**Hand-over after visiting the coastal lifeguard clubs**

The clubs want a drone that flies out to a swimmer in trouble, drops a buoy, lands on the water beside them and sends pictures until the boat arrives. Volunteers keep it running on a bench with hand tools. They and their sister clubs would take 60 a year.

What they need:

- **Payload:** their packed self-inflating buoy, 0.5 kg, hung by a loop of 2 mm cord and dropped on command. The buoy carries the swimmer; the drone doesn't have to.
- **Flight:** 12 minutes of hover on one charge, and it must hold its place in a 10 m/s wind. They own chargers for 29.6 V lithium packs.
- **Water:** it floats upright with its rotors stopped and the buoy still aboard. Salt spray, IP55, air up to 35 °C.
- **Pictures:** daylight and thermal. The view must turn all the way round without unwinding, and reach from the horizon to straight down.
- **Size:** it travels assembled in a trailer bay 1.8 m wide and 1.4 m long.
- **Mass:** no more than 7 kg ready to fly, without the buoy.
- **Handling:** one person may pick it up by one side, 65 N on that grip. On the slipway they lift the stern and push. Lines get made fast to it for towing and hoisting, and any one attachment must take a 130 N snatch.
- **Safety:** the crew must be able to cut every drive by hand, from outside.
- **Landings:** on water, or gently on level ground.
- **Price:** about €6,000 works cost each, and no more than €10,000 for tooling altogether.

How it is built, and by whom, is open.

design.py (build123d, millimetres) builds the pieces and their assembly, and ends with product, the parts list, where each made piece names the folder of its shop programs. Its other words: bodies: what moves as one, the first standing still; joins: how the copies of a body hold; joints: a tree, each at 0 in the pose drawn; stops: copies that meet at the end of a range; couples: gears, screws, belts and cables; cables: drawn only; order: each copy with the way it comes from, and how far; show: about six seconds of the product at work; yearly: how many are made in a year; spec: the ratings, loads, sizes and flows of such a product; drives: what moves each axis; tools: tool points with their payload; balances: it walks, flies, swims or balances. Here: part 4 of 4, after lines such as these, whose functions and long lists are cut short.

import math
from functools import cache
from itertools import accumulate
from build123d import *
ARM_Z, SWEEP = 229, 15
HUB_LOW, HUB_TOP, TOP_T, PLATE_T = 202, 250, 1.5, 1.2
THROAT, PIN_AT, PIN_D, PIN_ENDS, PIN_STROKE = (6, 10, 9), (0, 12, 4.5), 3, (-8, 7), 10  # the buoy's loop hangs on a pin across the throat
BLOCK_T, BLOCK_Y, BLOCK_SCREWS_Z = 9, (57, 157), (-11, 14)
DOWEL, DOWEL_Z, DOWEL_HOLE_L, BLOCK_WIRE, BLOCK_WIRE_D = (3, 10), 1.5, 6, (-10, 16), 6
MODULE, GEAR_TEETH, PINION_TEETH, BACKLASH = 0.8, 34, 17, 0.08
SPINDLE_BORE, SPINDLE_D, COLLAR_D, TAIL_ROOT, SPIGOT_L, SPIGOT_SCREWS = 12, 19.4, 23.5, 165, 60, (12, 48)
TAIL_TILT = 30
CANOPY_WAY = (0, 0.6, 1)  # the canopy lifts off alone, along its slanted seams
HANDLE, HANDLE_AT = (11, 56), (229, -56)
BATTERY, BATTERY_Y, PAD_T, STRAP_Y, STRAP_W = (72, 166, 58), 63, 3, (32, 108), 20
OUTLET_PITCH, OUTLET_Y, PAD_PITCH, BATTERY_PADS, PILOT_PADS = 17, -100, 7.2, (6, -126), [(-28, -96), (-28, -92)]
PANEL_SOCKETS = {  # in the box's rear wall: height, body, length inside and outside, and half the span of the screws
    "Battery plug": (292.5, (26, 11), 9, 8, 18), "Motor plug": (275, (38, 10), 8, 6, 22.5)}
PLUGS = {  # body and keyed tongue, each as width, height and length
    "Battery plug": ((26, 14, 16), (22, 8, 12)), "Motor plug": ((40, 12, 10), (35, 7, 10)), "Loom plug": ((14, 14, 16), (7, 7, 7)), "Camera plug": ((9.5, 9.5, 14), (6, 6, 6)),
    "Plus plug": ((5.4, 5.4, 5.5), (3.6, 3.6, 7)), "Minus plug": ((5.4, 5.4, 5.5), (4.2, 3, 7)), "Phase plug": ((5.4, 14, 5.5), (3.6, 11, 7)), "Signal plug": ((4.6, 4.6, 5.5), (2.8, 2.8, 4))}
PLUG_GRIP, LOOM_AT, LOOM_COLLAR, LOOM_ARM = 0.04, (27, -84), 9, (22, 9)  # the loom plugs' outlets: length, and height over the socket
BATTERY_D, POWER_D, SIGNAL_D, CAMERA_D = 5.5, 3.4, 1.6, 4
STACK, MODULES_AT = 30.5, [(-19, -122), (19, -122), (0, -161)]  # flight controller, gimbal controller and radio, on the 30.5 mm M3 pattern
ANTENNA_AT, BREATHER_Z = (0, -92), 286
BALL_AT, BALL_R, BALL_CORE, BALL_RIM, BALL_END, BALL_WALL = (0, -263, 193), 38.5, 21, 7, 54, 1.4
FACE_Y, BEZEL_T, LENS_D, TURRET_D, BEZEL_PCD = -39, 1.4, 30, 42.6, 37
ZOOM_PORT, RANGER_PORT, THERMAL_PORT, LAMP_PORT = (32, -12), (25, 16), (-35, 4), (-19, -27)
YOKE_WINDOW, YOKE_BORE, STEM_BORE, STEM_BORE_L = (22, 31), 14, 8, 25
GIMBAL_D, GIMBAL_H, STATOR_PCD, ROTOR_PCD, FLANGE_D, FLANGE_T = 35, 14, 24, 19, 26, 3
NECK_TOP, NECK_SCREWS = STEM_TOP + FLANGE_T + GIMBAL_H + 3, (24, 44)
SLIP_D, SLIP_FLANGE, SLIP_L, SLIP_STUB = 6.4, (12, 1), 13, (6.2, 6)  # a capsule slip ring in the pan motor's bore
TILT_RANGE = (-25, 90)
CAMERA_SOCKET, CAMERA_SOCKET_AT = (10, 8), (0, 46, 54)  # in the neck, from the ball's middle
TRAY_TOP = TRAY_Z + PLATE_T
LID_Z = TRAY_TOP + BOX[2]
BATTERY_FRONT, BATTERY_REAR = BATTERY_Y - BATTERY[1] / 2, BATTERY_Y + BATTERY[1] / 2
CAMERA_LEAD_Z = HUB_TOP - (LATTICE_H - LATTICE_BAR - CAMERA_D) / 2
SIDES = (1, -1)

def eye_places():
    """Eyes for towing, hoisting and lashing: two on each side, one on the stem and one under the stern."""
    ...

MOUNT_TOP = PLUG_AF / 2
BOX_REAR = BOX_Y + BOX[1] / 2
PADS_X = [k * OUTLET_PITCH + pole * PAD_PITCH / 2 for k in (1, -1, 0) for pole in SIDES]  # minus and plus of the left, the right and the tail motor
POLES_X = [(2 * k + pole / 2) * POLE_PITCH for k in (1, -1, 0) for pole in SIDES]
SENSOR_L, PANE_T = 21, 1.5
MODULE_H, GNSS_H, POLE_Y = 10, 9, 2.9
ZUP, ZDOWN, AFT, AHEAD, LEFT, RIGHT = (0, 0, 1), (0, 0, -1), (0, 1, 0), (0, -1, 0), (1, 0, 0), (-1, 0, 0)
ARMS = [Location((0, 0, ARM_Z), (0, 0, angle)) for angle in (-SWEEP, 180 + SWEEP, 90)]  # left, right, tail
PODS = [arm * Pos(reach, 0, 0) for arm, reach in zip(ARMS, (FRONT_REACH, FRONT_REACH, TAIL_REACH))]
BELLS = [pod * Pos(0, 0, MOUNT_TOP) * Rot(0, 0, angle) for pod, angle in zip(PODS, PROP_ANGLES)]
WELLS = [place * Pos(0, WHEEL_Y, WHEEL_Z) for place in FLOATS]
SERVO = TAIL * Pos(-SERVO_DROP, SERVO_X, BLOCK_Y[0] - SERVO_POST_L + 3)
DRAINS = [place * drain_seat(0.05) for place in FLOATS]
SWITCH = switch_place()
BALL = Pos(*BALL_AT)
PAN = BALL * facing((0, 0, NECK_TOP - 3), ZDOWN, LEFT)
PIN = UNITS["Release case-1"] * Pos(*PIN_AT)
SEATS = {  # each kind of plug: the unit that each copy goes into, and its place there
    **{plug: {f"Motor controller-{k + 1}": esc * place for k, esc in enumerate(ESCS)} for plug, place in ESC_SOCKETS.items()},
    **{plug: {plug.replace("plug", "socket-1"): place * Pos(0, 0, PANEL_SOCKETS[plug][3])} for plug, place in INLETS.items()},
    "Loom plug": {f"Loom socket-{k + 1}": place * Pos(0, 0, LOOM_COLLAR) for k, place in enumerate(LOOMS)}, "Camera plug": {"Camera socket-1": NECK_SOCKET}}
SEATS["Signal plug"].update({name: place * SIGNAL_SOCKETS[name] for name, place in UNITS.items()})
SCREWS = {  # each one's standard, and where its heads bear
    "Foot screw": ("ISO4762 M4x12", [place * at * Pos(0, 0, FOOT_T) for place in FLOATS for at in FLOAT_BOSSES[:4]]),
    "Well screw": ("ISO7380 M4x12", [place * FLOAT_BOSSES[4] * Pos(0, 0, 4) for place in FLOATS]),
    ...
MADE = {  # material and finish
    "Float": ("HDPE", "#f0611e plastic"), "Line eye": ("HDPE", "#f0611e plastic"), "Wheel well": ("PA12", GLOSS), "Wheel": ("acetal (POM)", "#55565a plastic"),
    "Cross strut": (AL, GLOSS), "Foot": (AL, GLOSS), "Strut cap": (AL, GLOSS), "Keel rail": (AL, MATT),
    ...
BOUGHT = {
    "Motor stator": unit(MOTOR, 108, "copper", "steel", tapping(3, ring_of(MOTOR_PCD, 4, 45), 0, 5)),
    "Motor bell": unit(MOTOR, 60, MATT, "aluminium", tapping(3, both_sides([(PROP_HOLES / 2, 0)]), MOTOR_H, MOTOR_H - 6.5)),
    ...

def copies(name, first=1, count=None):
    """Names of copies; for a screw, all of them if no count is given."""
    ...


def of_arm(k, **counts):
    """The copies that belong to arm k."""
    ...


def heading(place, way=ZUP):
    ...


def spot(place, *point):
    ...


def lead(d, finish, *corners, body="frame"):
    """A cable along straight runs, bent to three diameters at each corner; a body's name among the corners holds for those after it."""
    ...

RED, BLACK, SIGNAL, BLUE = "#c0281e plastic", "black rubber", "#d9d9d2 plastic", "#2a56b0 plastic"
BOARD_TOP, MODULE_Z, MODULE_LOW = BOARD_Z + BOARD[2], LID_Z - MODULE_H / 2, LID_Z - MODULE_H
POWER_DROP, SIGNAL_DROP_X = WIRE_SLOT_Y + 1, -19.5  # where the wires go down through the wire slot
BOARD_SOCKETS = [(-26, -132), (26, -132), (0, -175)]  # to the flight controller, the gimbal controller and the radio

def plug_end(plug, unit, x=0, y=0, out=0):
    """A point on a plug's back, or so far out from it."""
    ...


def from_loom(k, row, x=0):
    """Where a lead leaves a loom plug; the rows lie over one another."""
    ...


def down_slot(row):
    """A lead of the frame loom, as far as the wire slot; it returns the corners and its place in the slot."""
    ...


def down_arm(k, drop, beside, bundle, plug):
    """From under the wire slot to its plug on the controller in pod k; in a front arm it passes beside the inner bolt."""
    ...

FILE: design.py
def box_wiring():
    """The lid's three supply leads are 100 long, so that it lifts far enough for a hand to pull them."""
    (pad_x, pad_y), (battery_z, _, battery_in, *_), (motor_z, _, motor_in, *_) = BATTERY_PADS, *PANEL_SOCKETS.values()
    (fx, fy), (gx, gy), (rx, ry) = BOARD_SOCKETS
    cables = [lead(BATTERY_D, colour, *[(side * pad_x, y, z) for y, z in ((BOX_REAR - battery_in, battery_z), (BOX_REAR - 15, battery_z), (BOX_REAR - 30, 287), (pad_y, 287), (pad_y, BOARD_TOP))])
              for side, colour in zip(SIDES, (RED, BLACK))]
    for pole_x, x, colour in zip(POLES_X, PADS_X, (BLACK, RED) * 3):
        cables.append(lead(POWER_D, colour, (pole_x, BOX_REAR - motor_in, motor_z), (pole_x, BOX_REAR - 12, motor_z), (x, OUTLET_Y + 14, 280.5), (x, OUTLET_Y, 280.5), (x, OUTLET_Y, BOARD_TOP)))
    for (x, y), z in zip(PILOT_PADS, (motor_z + 3, motor_z + 1)):
        cables.append(lead(1.2, SIGNAL, (-18, BOX_REAR - motor_in, z), (-18, BOX_REAR - 11, z), (x, BOX_REAR - 20, z), (x, y, z), (x, y, BOARD_TOP)))
    for side, (x, y) in zip((-1, 1), ((fx, fy), (gx, gy))):
        cables.append(lead(2, BLACK, (x, y, BOARD_TOP), (x, y, 285), (x, y - 40, 285), (side * 12, y - 40, 285), (side * 12, y, 285), (side * 12, y, MODULE_LOW)))
        cables.append(lead(2, SIGNAL, (side * 30, -110, MODULE_LOW), (side * 30, -110, 285), (side * LOOM_AT[0], LOOM_AT[1], 285), (side * LOOM_AT[0], LOOM_AT[1], LID_Z + PLATE_T - 11)))
        cables.append(lead(2, SIGNAL, (side * MODULES_AT[1][0], MODULES_AT[1][1] - 18, MODULE_Z), (side * MODULES_AT[1][0], MODULES_AT[2][1] + 18, MODULE_Z)))
    return [*cables, lead(2, BLACK, (rx, ry, BOARD_TOP), (rx, ry, 281), (35, ry, 281), (35, ry + 25, 281), (6, ry + 25, 281), (6, ry + 25, MODULE_LOW)),
            lead(SIGNAL_D, BLACK, (*ANTENNA_AT, LID_Z + PLATE_T - 10), (*ANTENNA_AT, 286.5), (0, -147, 286.5), (0, -147, MODULE_LOW))]


def frame_wiring():
    """The battery's leads stand in a loop, which gives its plug room to be pulled; the arming switch's lies in one beside the battery, so that the nose comes off with it."""
    cables, motor = [], "Motor socket-1"
    for side, colour in zip(SIDES, (RED, BLACK)):
        x, y, z = plug_end("Battery plug", "Battery socket-1", -side * BATTERY_PADS[0], PLUGS["Battery plug"][0][1] / 2, -8)
        top = TRAY_TOP + PAD_T + BATTERY[2]
        cables.append(lead(BATTERY_D, colour, (x, y, z), (x, y, top + 18), (x, BATTERY_FRONT + 22, top + 18), (x, BATTERY_FRONT + 22, top)))
    for k in range(3):
        for pole, x, colour, plug in zip(SIDES, POLES_X[2 * k:], (BLACK, RED), ("Minus plug", "Plus plug")):
            start = plug_end("Motor plug", motor, -x)
            cables.append(lead(POWER_D, colour, start, (x, POWER_DROP, start[2]), *down_arm(k, (x, POWER_DROP), (-6.2 * pole, 0), (-POLE_Y * pole, 1.5), plug)))
        run, drop = down_slot(k - 1)
        cables.append(lead(SIGNAL_D, SIGNAL, *run, *down_arm(k, drop, (5.5 * (2 * k - 1), -6.5), (0, -2.6), "Signal plug")))
        for y in (-4, 0, 4):
            start, pod = plug_end("Phase plug", f"Motor controller-{k + 1}", 0, y), PODS[k]
            cables.append(lead(2.4, BLUE, start, (*start[:2], start[2] + 3), spot(pod, 24, 0.75 * y, 3), spot(pod, 24, 0.75 * y, MOUNT_TOP), body="tail" if k == 2 else "frame"))

    def to_unit(unit):
        return plug_end("Signal plug", unit, out=7), plug_end("Signal plug", unit)

    (sonar, sonar_drop), (servo, servo_drop), (release, release_drop) = down_slot(-3), down_slot(-2), down_slot(2)
    wire_x, wire_z = BLOCK_WIRE[0], ARM_Z + BLOCK_WIRE[1]
    x, _, z = compass = from_loom(1, 3)
    pilot = plug_end("Motor plug", motor, -PLUGS["Motor plug"][0][0] / 2, 0, -5)
    return [*cables,
            lead(SIGNAL_D, BLACK, *sonar, (*sonar_drop, 226), *to_unit("Sonar-1")),
            lead(SIGNAL_D, SIGNAL, *servo, (*servo_drop, 219), (-15, -18, 219), *to_unit("Servo case-1")),
            lead(SIGNAL_D, SIGNAL, *release, (*release_drop, wire_z), (wire_x, 20, wire_z), (wire_x, BLOCK_Y[0] + 16, wire_z), *to_unit("Release case-1")),
            lead(SIGNAL_D, BLACK, compass, (x, -26, z), (-39, -24, 310), (-39, -24, 268), (-39, 120, 268), *to_unit("Compass-1")),
            lead(SIGNAL_D, BLACK, pilot, (41, *pilot[1:]), (41, 20, pilot[2]), (41, 20, 310), (41, -195, 310), *to_unit("Arming switch-1"))]


def camera_wiring():
    """The leads of the tilt motor and the sensors end on each side of the slip ring."""
    (_, back, duct), roof = CAMERA_SOCKET_AT, NECK_TOP - 3
    window, rear, hood, stub = sum(YOKE_WINDOW) / 2, FACE_Y + SENSOR_L + PANE_T, NECK_TOP + 4, roof - SLIP_L - SLIP_STUB[1]

    def in_ball(*points):
        return [spot(BALL, *point) for point in points]

    def to_hood(x, rise):
        """From the neck's socket to the hood over the pan motor."""
        return in_ball((x, back - CAMERA_SOCKET[1], duct + 2 * rise), (x, 33 + rise, duct + 2 * rise), (x, 24 + rise, hood + rise))

    (x, _, z), (u, _, w) = start, beside = from_loom(0, 0, -2), from_loom(1, 0, -3)
    receiver, plug = [[plug_end(*where, out=out) for out in (12, 0)] for where in (("Signal plug", "Satellite receiver-1"), ("Camera plug", "Camera socket-1"))]
    cables = [
        lead(CAMERA_D, BLACK, start, (x, -37, z), (x, -37, 275), (6, -37, CAMERA_LEAD_Z), (0, -55, CAMERA_LEAD_Z), (0, -176, CAMERA_LEAD_Z), *plug),
        lead(SIGNAL_D, BLACK, beside, (u, -55, w), (u - 12, -55, w), (u - 12, -110, w - 6), *receiver),
        lead(SIGNAL_D, BLUE, *to_hood(0, -1), *in_ball((0, 11, hood - 1), (0, 11, roof))),
        *[lead(SIGNAL_D, colour, *to_hood(x, 1), *in_ball((x, 0, hood + 1), (x, 0, roof + SLIP_FLANGE[1]))) for x, colour in ((-1.8, BLACK), (0, BLUE), (1.8, BLACK))],
        lead(SIGNAL_D, BLUE, *in_ball((1.2, -1.5, stub), (1.2, -1.5, GIMBAL_D / 2)), body="pan"),
    ]
    for side, (x, z) in zip(SIDES, (ZOOM_PORT, THERMAL_PORT)):
        cables.append(lead(SIGNAL_D, BLACK, *in_ball((side, 1, stub), (side, 1, window)), "tilt", *in_ball((side * 28, 0, window - 2), (x, -2, z), (x, rear, z)), body="pan"))
    for (x, z), (u, w) in ((RANGER_PORT, (28, -6)), (LAMP_PORT, (-30, -2))):
        cables.append(lead(1.2, BLACK, *in_ball((x, rear, z), (x, -8, z), (u, -8, w), (u, rear, w)), body="tilt"))
    return cables


# Order of assembly

def put(names, way=None, travel=30):
    return {"put": [names] if isinstance(names, str) else names, **({"from": list(way), "travel": travel} if way else {})}


def drive(name, first=1, count=None):
    """Screws go in along their own axes, those that are parallel together."""
    standard, places = SCREWS[name]
    steps = {}
    for k in range(first, first + (count or len(places))):
        steps.setdefault(tuple(heading(places[k - 1])), []).append(f"{name}-{k}")
    return [put(names, way, float(standard.split("x")[1]) + 3) for way, names in steps.items()]


def plug_in(*units):
    """Every plug that goes into these units."""
    return [put(f"{plug}-{n}", heading(place), PLUGS[plug][1][2] + 1) for plug, seats in SEATS.items() for n, (name, place) in enumerate(seats.items(), 1) if name in units]


def aside(name, steps, way, travel):
    return [{"group": name, "steps": steps}, put("@" + name, way, travel)]


def rotor_of(k):
    return ("Rotor CW-1", "Rotor CCW-1", "Rotor CCW-2")[k]


def fit_pod(k):
    out, side, n = heading(PODS[k], LEFT), heading(PODS[k], AFT), k + 1
    motor = [put(f"Motor mount-{n}"), put(f"Mount bush-{n}", [-v for v in out], 45), put([f"Motor stator-{n}", f"Motor bell-{n}"], ZUP), *drive("Motor screw", 4 * k + 1, 4)]
    controller = [put(f"Motor controller-{n}"), put(f"Heat sink-{n}", ZDOWN, 5)]
    return [put(of_arm(k, Arm_band=2, Arm_cuff=1), out, 260), *aside(f"motor {n}", motor, out, 40), *drive("Mount screw", 2 * k + 1, 2),
            put(f"Pod half A-{n}", side, 45), *aside(f"controller {n}", controller, [-v for v in side], 40), *plug_in(f"Motor controller-{n}"), put(f"Pod half B-{n}", [-v for v in side], 45),
            *drive("Pod screw", 4 * k + 1, 4), *drive("Pod post screw", 2 * k + 1, 2)]


def float_steps(k):
    n, drain = k + 1, heading(DRAINS[k])
    wheel = [put(f"Wheel well-{n}"), put(f"Wheel-{n}", ZDOWN, 40), put(f"Axle-{n}", LEFT, 32)]
    bosses = [put(copies("Float boss", 5 * k + 1, 4), ZUP, 15), put(f"Float boss-{5 * k + 5}", ZDOWN, 50)]
    return [put(f"Float-{n}"), *bosses, *[put(f"Line eye-{6 * k + i + 1}", heading(eye, AFT), 15) for i, eye in enumerate(eye_places())],
            put(f"Drain boss-{n}", drain, 8), put(f"Drain plug-{n}", drain, 10), *aside(f"wheel {n}", wheel, ZDOWN, 50), *drive("Well screw", n, 1)]


def assembly_order():
    def block(name, bearing, way, dowel):
        return [put(name), put([f"{bearing} bearing outer-1", f"{bearing} bearing inner-1"], way, 12), put(f"Block dowel-{dowel}", LEFT, 8), put(f"Block dowel-{dowel + 1}", RIGHT, 8)]

    def rail(n, hand, way):
        return [put(f"Arm socket {hand}-1"), put(copies("Socket insert", 4 * n - 3, 4), way, 12), put(f"Keel rail-{n}", way, 10), *drive("Socket screw", 4 * n - 3, 4)]

    def strut(n):
        return [put(f"Cross strut-{n}"), put(copies("Foot", 2 * n - 1, 2), ZDOWN)]

    def deck(hand):
        return [put(f"Side deck {hand}-1"), put(f"Deck panel {hand}-1", ZUP, 10)]

    servo = [put(["Servo case-1", "Servo output-1"]), put("Servo pinion-1", AFT, 10), put("Pinion washer-1", AFT, 5), *drive("Pinion screw")]
    upper = [put("Upper plate-1"), put(copies("Arm nut", 1, 6), ZUP, 5), put(copies("Deck nut", 1, 8), ZDOWN, 5),
             put(["Cable rail-1", "Spray guard-1"], ZDOWN, 10), *drive("Cable rail screw"), *drive("Guard screw")]
    lower = [put("Lower plate-1"), put("Sonar-1", ZUP, 10), *drive("Sonar screw"), put(["Release case-1", "Release pin-1"], ZUP, 10), *drive("Release screw")]
    gear = [*strut(1), *aside("float 1", float_steps(0), ZDOWN, 30), *aside("float 2", float_steps(1), ZDOWN, 30), *aside("rear strut", strut(2), ZUP, 30), *drive("Foot screw")]
    box = [put("Electronics box-1"), put("Power board-1", ZUP, 45), *drive("Board screw"), put(["Battery socket-1", "Motor socket-1"], AFT, 12), *drive("Inlet screw"),
           put("Breather-1", AHEAD, 10), put("Breather nut-1", AFT, 8)]
    lid = [put("Box lid-1"), put([*copies("Loom socket", 1, 2), "Antenna-1"], ZUP, 14), put([*copies("Loom nut", 1, 2), "Antenna nut-1"], ZDOWN, 12),
           put(["Flight controller-1", "Gimbal controller-1", "Radio-1"], ZDOWN, 10), put(copies("Sealing washer", 1, 12), ZUP, 5), *drive("Module screw")]
    tray = [put("Tray-1"), put(copies("Nose nut", 1, 2), ZUP, 5), put("Battery pad-1", ZUP, 15), put(copies("Rubber mount", 1, 4), ZUP, 10), *drive("Damper screw", 1, 4),
            *aside("box", box, ZUP, 30), *drive("Outrigger screw")]
    cabin = [put("Lower shell-1"), put(copies("Canopy insert", 1, 2), LEFT, 8), put(copies("Canopy insert", 3, 2), RIGHT, 8),
             put("Compass-1", AFT, 5), *plug_in("Compass-1"), *aside("tray", tray, ZUP, 70), *drive("Box screw"),
             put("Box gasket-1", ZUP, 25), *aside("lid", lid, ZUP, 35), *drive("Lid screw")]
    zoom = [put("Zoom shell-1"), put("Balance weight-1", RIGHT, 35)]
    thermal = [put("Thermal shell-1"), put("Balance weight-2", LEFT, 35)]
    camera = [
        put("Yoke-1"), put("Tilt stop pin-1", LEFT, 15), put(["Hub bush-1", "Stem bush-1"], ZUP, 25), put("Pan flange-1", ZUP, 10), *drive("Stem screw"), put(["Gimbal stator-1", "Gimbal rotor-1"], ZUP, 10), *drive("Pan rotor screw"),
        put(["Slip ring case-1", "Slip ring rotor-1"], ZUP, 22),
        put(["Gimbal stator-2", "Gimbal rotor-2"], LEFT, 10), *drive("Tilt stator screw"), put("Tilt spindle-1", LEFT, 35), put("Tilt hub-1", RIGHT, 10), *drive("Spindle screw"),
        *aside("zoom half", zoom, LEFT, 15), *drive("Tilt rotor screw"), *aside("thermal half", thermal, RIGHT, 15), *drive("Tilt hub screw"),
        put(["Zoom camera-1", "Thermal camera-1", "Range finder-1", "Lamp-1"], AHEAD, 25), put("Amber window-1", AHEAD, 5),
        put(["Zoom bezel-1", "Thermal bezel-1"], AHEAD, 5), *drive("Bezel screw"), put("End cap-1", LEFT, 5), put("End cap-2", RIGHT, 5), *drive("End cap screw"),
        put("Neck-1", ZUP, 25), *drive("Pan stator screw"), put("Camera socket-1", AFT, 18), *plug_in("Camera socket-1")]
    canopy = [put("Canopy-1"), put([*copies("Vent membrane", 1, 2), "Outlet membrane-1"], ZDOWN, 10), put("Scoop-1", ZUP, 40), *drive("Scoop screw")]
    nose = [put("Nose-1"), put("Nose window-1", ZUP, 10), put("Arming switch-1", heading(SWITCH), 16), put("Switch nut-1", heading(SWITCH, ZDOWN), 12), *plug_in("Arming switch-1"),
            put("Satellite receiver-1", AFT, 50), *drive("Receiver screw")]
    return [
        *block("Bearing block-1", "Tail", AFT, 3), put("Tail spindle-1", AFT, 120), put("Spindle bush-1", AHEAD, 15),
        *aside("front block", [*block("Servo block-1", "Gear", AHEAD, 1), put("Block bush-1", AHEAD, 12)], AHEAD, 25),
        put("Tail gear-1", AHEAD, 15), *drive("Gear screw"), put(copies("Servo post", 1, 2), AHEAD, 10), *aside("servo", servo, AHEAD, 20), *drive("Servo screw"),
        *aside("left rail", rail(1, "left", RIGHT), LEFT, 10), *aside("right rail", rail(2, "right", LEFT), RIGHT, 10), *drive("Block screw"),
        put("Tail arm-1", AFT, SPIGOT_L + 5), *drive("Tail arm screw"),
        *aside("lower plate", lower, ZDOWN, 20), *drive("Lower plate screw"), *plug_in("Servo case-1", "Sonar-1", "Release case-1"),
        *[put(f"Front arm-{k + 1}", heading(ARMS[k], LEFT), 185) for k in (0, 1)], put(copies("Bolt sleeve", 1, 6), ZUP, 50),
        *aside("upper plate", upper, ZUP, 50), *drive("Upper plate screw"), *drive("Arm bolt"),
        *fit_pod(0), *fit_pod(1), *fit_pod(2),
        *aside("landing gear", gear, ZDOWN, 20), put(copies("Strut cap", 1, 4), ZDOWN, 10), *drive("Cap screw"),
        *aside("left deck", deck("left"), ZUP, 10), *aside("right deck", deck("right"), ZUP, 10), *drive("Deck screw"),
        *aside("cabin", cabin, ZUP, 35), *drive("Tray screw"), {"put": ["Motor plug-1"], "path": [[0, 14, 0], [0, 0, 70]]}, *plug_in(*copies("Loom socket", 1, 2)),
        *aside("camera", camera, AHEAD, 60), put("Gimbal plate-1", ZUP, 35), *drive("Damper screw", 5, 4), *drive("Neck screw"),
        *aside("nose", nose, AHEAD, 130), *drive("Nose screw"), *plug_in("Satellite receiver-1"),
        put("Side rail left-1", LEFT, 25), put("Side rail right-1", RIGHT, 25), *drive("Side rail screw"),
        put("Nose block left-1", LEFT, 20), put("Nose block right-1", RIGHT, 20), *drive("Nose block screw"), *drive("Rail pin screw"),
        put("Battery-1", ZUP, 70), *plug_in("Battery socket-1"),
        {"put": copies("Battery strap", 1, 2), "in_place": "threaded"},  # they go through the tray before it is fitted, and are only closed here
        *aside("canopy", canopy, CANOPY_WAY, 120), *drive("Canopy screw"),
        put([rotor_of(k) for k in range(3)], ZUP, 10), *drive("Rotor screw"),
    ]


def spinning(turns):
    return {"left rotor": -360 * turns, "right rotor": 360 * turns, "tail rotor": 360 * turns}


ROTORS = ("left rotor", "right rotor", "tail rotor")
product = {
    "name": "OASIS water-rescue drone",
    "yearly": 60,
    "pieces": {**{name: {"folder": name.lower().replace(" ", "_"), "material": material, "finish": finish} for name, (material, finish) in MADE.items()}, **BOUGHT},
    "bodies": {
        "frame": ["Keel rail-1"],
        "tail": ["Tail spindle-1", "Spindle bush-1", "Tail gear-1", "Gear screw-1", "Tail arm-1", *copies("Tail arm screw"), "Tail bearing inner-1", "Gear bearing inner-1",
                 *of_arm(2, Arm_band=2, Arm_cuff=1, Motor_mount=1, Mount_bush=1, Mount_screw=2, Motor_stator=1, Motor_screw=4, Pod_half_A=1, Pod_half_B=1, Pod_screw=4, Pod_post_screw=2),
                 *of_arm(2, Motor_controller=1, Heat_sink=1, Plus_plug=1, Minus_plug=1, Phase_plug=1, Signal_plug=1)],
        "servo": ["Servo output-1", "Servo pinion-1", "Pinion washer-1", "Pinion screw-1"],
        **{name: [rotor_of(k), *of_arm(k, Motor_bell=1, Rotor_screw=2)] for k, name in enumerate(ROTORS)},
        "pan": ["Gimbal rotor-1", "Pan flange-1", "Yoke-1", "Stem bush-1", "Hub bush-1", "Gimbal stator-2", "Slip ring rotor-1", "Tilt stop pin-1",
                *copies("Pan rotor screw"), *copies("Stem screw"), *copies("Tilt stator screw")],
        "tilt": ["Gimbal rotor-2", "Tilt spindle-1", "Tilt hub-1", "Zoom shell-1", "Thermal shell-1", "Zoom bezel-1", "Thermal bezel-1", "Amber window-1",
                 "Zoom camera-1", "Thermal camera-1", "Range finder-1", "Lamp-1", "Spindle screw-1", *copies("Balance weight", 1, 2), *copies("End cap", 1, 2),
                 *copies("Tilt rotor screw"), *copies("Tilt hub screw"), *copies("Bezel screw"), *copies("End cap screw")],
        "release": ["Release pin-1"], "left wheel": ["Wheel-1"], "right wheel": ["Wheel-2"],
    },
    "joins": [
        *[[f"Line eye-{k + 1}", f"Float-{k // 6 + 1}", "weld"] for k in range(12)],  # hot-plate welds, placed by a fixture
        *[[f"Float boss-{k + 1}", f"Float-{k // 5 + 1}", "weld"] for k in range(10)], *[[f"Drain boss-{n}", f"Float-{n}", "weld"] for n in (1, 2)],  # spin welds
        *[[f"Foot-{k + 1}", f"Cross strut-{k // 2 + 1}", "weld"] for k in range(4)],  # TIG
        *[[f"Socket insert-{k + 1}", f"Arm socket {('left', 'right')[k // 4]}-1", "press"] for k in range(8)],
        *[[insert, "Lower shell-1", "press"] for insert in copies("Canopy insert", 1, 4)],  # both kinds are knurled and melted in
        *[[f"Strut cap-{k + 1}", f"Cross strut-{k // 2 + 1}", "clamp"] for k in range(4)],
        *[[f"Mount bush-{n}", f"Motor mount-{n}", "glue"] for n in (1, 2, 3)], ["Stem bush-1", "Yoke-1", "glue"], ["Hub bush-1", "Yoke-1", "glue"],
        ["Spindle bush-1", "Tail spindle-1", "glue"], ["Block bush-1", "Servo block-1", "glue"],
        *[[f"Heat sink-{n}", f"Motor controller-{n}", "glue"] for n in (1, 2, 3)],  # heat-conducting adhesive
        *[[f"{piece}-{n}", f"Pod half A-{n}", "glue"] for piece in ("Motor controller", "Motor mount", "Pod half B") for n in (1, 2, 3)],
        *[[f"Motor mount-{n}", f"Pod half B-{n}", "glue"] for n in (1, 2, 3)],  # the pod closes round controller and mount on a bead of silicone
        *[[f"{plug}-{n}", name, "press"] for plug, seats in SEATS.items() for n, name in enumerate(seats, 1)],  # held by contacts, seals and latches, and pulled by hand
        *[[piece, f"Arm socket {hand}-1", "glue"] for k, hand in enumerate(("left", "right")) for piece in of_arm(k, Front_arm=1, Bolt_sleeve=3)], ["Tail arm-1", "Tail spindle-1", "glue"],  # epoxy
        *[[nut, "Upper plate-1", "press"] for nut in copies("Arm nut", 1, 6) + copies("Deck nut", 1, 8)], *[[nut, "Tray-1", "press"] for nut in copies("Nose nut", 1, 2)],
        *[[dowel, "Servo block-1", "press"] for dowel in copies("Block dowel", 1, 2)], ["Gear bearing inner-1", "Tail spindle-1", "press"],
        *[[dowel, "Bearing block-1", "press"] for dowel in copies("Block dowel", 3, 2)], ["Tail bearing inner-1", "Tail spindle-1", "press"],
        ["Gear bearing outer-1", "Servo block-1", "glue"], ["Tail bearing outer-1", "Bearing block-1", "glue"],  # slow retaining compound, which cures after the rails are on
        *[[ring, arm, "glue"] for k, arm in enumerate(("Front arm-1", "Front arm-2", "Tail arm-1")) for ring in of_arm(k, Arm_band=2, Arm_cuff=1)],
        *[[f"Deck panel {hand}-1", f"Side deck {hand}-1", "glue"] for hand in ("left", "right")], ["Nose window-1", "Nose-1", "glue"],
        *[[membrane, "Canopy-1", "glue"] for membrane in (*copies("Vent membrane", 1, 2), "Outlet membrane-1")], ["Tilt stop pin-1", "Yoke-1", "press"],
        ["Slip ring case-1", "Gimbal stator-1", "glue"], ["Slip ring rotor-1", "Stem bush-1", "glue"],  # soft silicone, which also seals the stem
        ["End cap-1", "Zoom shell-1", "glue"], ["End cap-2", "Thermal shell-1", "glue"],  # screwed down on silicone, which is a neutral-curing grade throughout
        ["Battery pad-1", "Tray-1", "glue"], ["Compass-1", "Lower shell-1", "glue"], ["Camera socket-1", "Neck-1", "glue"],
        *[[socket, "Electronics box-1", "glue"] for socket in ("Battery socket-1", "Motor socket-1")],  # bedded in sealant
        *[[strap, "Battery-1", "tie"] for strap in copies("Battery strap", 1, 2)],  # closed by hook and loop
        *[[piece, "Zoom shell-1", "glue"] for piece in ("Balance weight-1", "Zoom camera-1", "Range finder-1")],
        *[[piece, "Thermal shell-1", "glue"] for piece in ("Balance weight-2", "Thermal camera-1", "Lamp-1", "Amber window-1")],
    ],
    "joints": [
        {"name": "tail tilt", "type": "hinge", "on": "frame", "moves": "tail", "at": [0, sum(BLOCK_Y) / 2, ARM_Z], "axis": AFT, "range": [-TAIL_TILT, TAIL_TILT]},
        {"name": "servo", "type": "hinge", "on": "frame", "moves": "servo", "at": spot(SERVO, 0, 0, 0), "axis": AFT},
        *[{"name": name, "type": "hinge", "on": "tail" if k == 2 else "frame", "moves": name, "at": spot(BELLS[k], 0, 0, 10), "axis": ZUP} for k, name in enumerate(ROTORS)],
        {"name": "pan", "type": "hinge", "on": "frame", "moves": "pan", "at": spot(PAN, 0, 0, 5), "axis": ZUP},
        {"name": "tilt", "type": "hinge", "on": "pan", "moves": "tilt", "at": BALL_AT, "axis": LEFT, "range": TILT_RANGE},
        {"name": "release", "type": "slide", "on": "frame", "moves": "release", "at": spot(PIN, 0, 0, 0), "axis": LEFT, "range": [-PIN_STROKE, 0]},
        *[{"name": name, "type": "hinge", "on": "frame", "moves": name, "at": spot(well, 0, 0, 0), "axis": LEFT} for name, well in zip(("left wheel", "right wheel"), WELLS)],
    ],
    "stops": [{"joint": "release", "at": end, "between": ["Release pin-1", "Release case-1"]} for end in (-PIN_STROKE, 0)],
    "couples": [{"follows": "servo", "drive": "tail tilt", "ratio": -GEAR_TEETH / PINION_TEETH, "between": ["Servo pinion-1", "Tail gear-1"]}],
    "drives": [
        *[{"joint": name, "by": [f"Motor stator-{k + 1}", f"Motor bell-{k + 1}"], "rated": 0.85, "peak": 1.19, "speed": 42900, "brake": False} for k, name in enumerate(ROTORS)],
        {"joint": "tail tilt", "by": ["Servo case-1", "Servo output-1"], "rated": 0.5, "peak": 1.5, "speed": 300, "brake": False},
        *[{"joint": name, "by": [f"Gimbal stator-{n}", f"Gimbal rotor-{n}"], "rated": 0.04, "peak": 0.1, "speed": 90, "brake": False} for n, name in ((1, "pan"), (2, "tilt"))],
        {"joint": "release", "by": ["Release case-1", "Release pin-1"], "rated": 8, "peak": 20, "speed": 25, "brake": False},
    ],
    # The floats displace 10.6 litres: they carry the craft with some 40 N to spare, and cannot bear a swimmer.
    # The payload does that: a packed, self-inflating 150 N buoy, which the release drops beside the swimmer
    "tools": [{"on": "Release pin-1", "at": spot(PIN, 0, 0, 0), "payload_kg": 0.5}],
    "balances": True,
    "cables": box_wiring() + frame_wiring() + camera_wiring(),
    "order": assembly_order(),
    "show": [
        {"move": {**spinning(1), "tilt": TILT_RANGE[0]}, "seconds": 1},
        {"move": {**spinning(3), "tail tilt": 25, "pan": 120, "tilt": 10}, "seconds": 1.4, "steady": True},
        {"move": {**spinning(6), "tail tilt": -25, "pan": 260, "tilt": 40}, "seconds": 1.8, "steady": True},
        {"move": {**spinning(8), "tail tilt": 0, "pan": 360, "tilt": TILT_RANGE[1]}, "seconds": 1.2, "steady": True},
        {"move": {**spinning(9), "release": -PIN_STROKE}, "seconds": 0.6, "steady": True},
        {"move": {**spinning(10), "tilt": 0, "release": 0}, "seconds": 1},
    ],
    "spec": {"grams": 6550, "volts": 29.6, "watts": 960, "run_hours": 0.2,
             "ip": 55,  # box, battery, plugs and every outside unit are sealed by themselves; greased labyrinths close the ball, membranes cover the vents, and the pods and the shell drain
             "loads": [*[{"on": motor, "newtons": 51, "way": ZUP} for motor in copies("Motor stator", 1, 3)],  # full thrust
                       {"on": "Upper plate-1", "newtons": 65, "way": ZUP, "at": [HANDLE_AT[0] + 9, HANDLE_AT[1], HUB_TOP]},  # lifted by one deck's edge
                       {"on": "Line eye-1", "newtons": 130, "way": LEFT}]},  # the snatch of a tow line
}
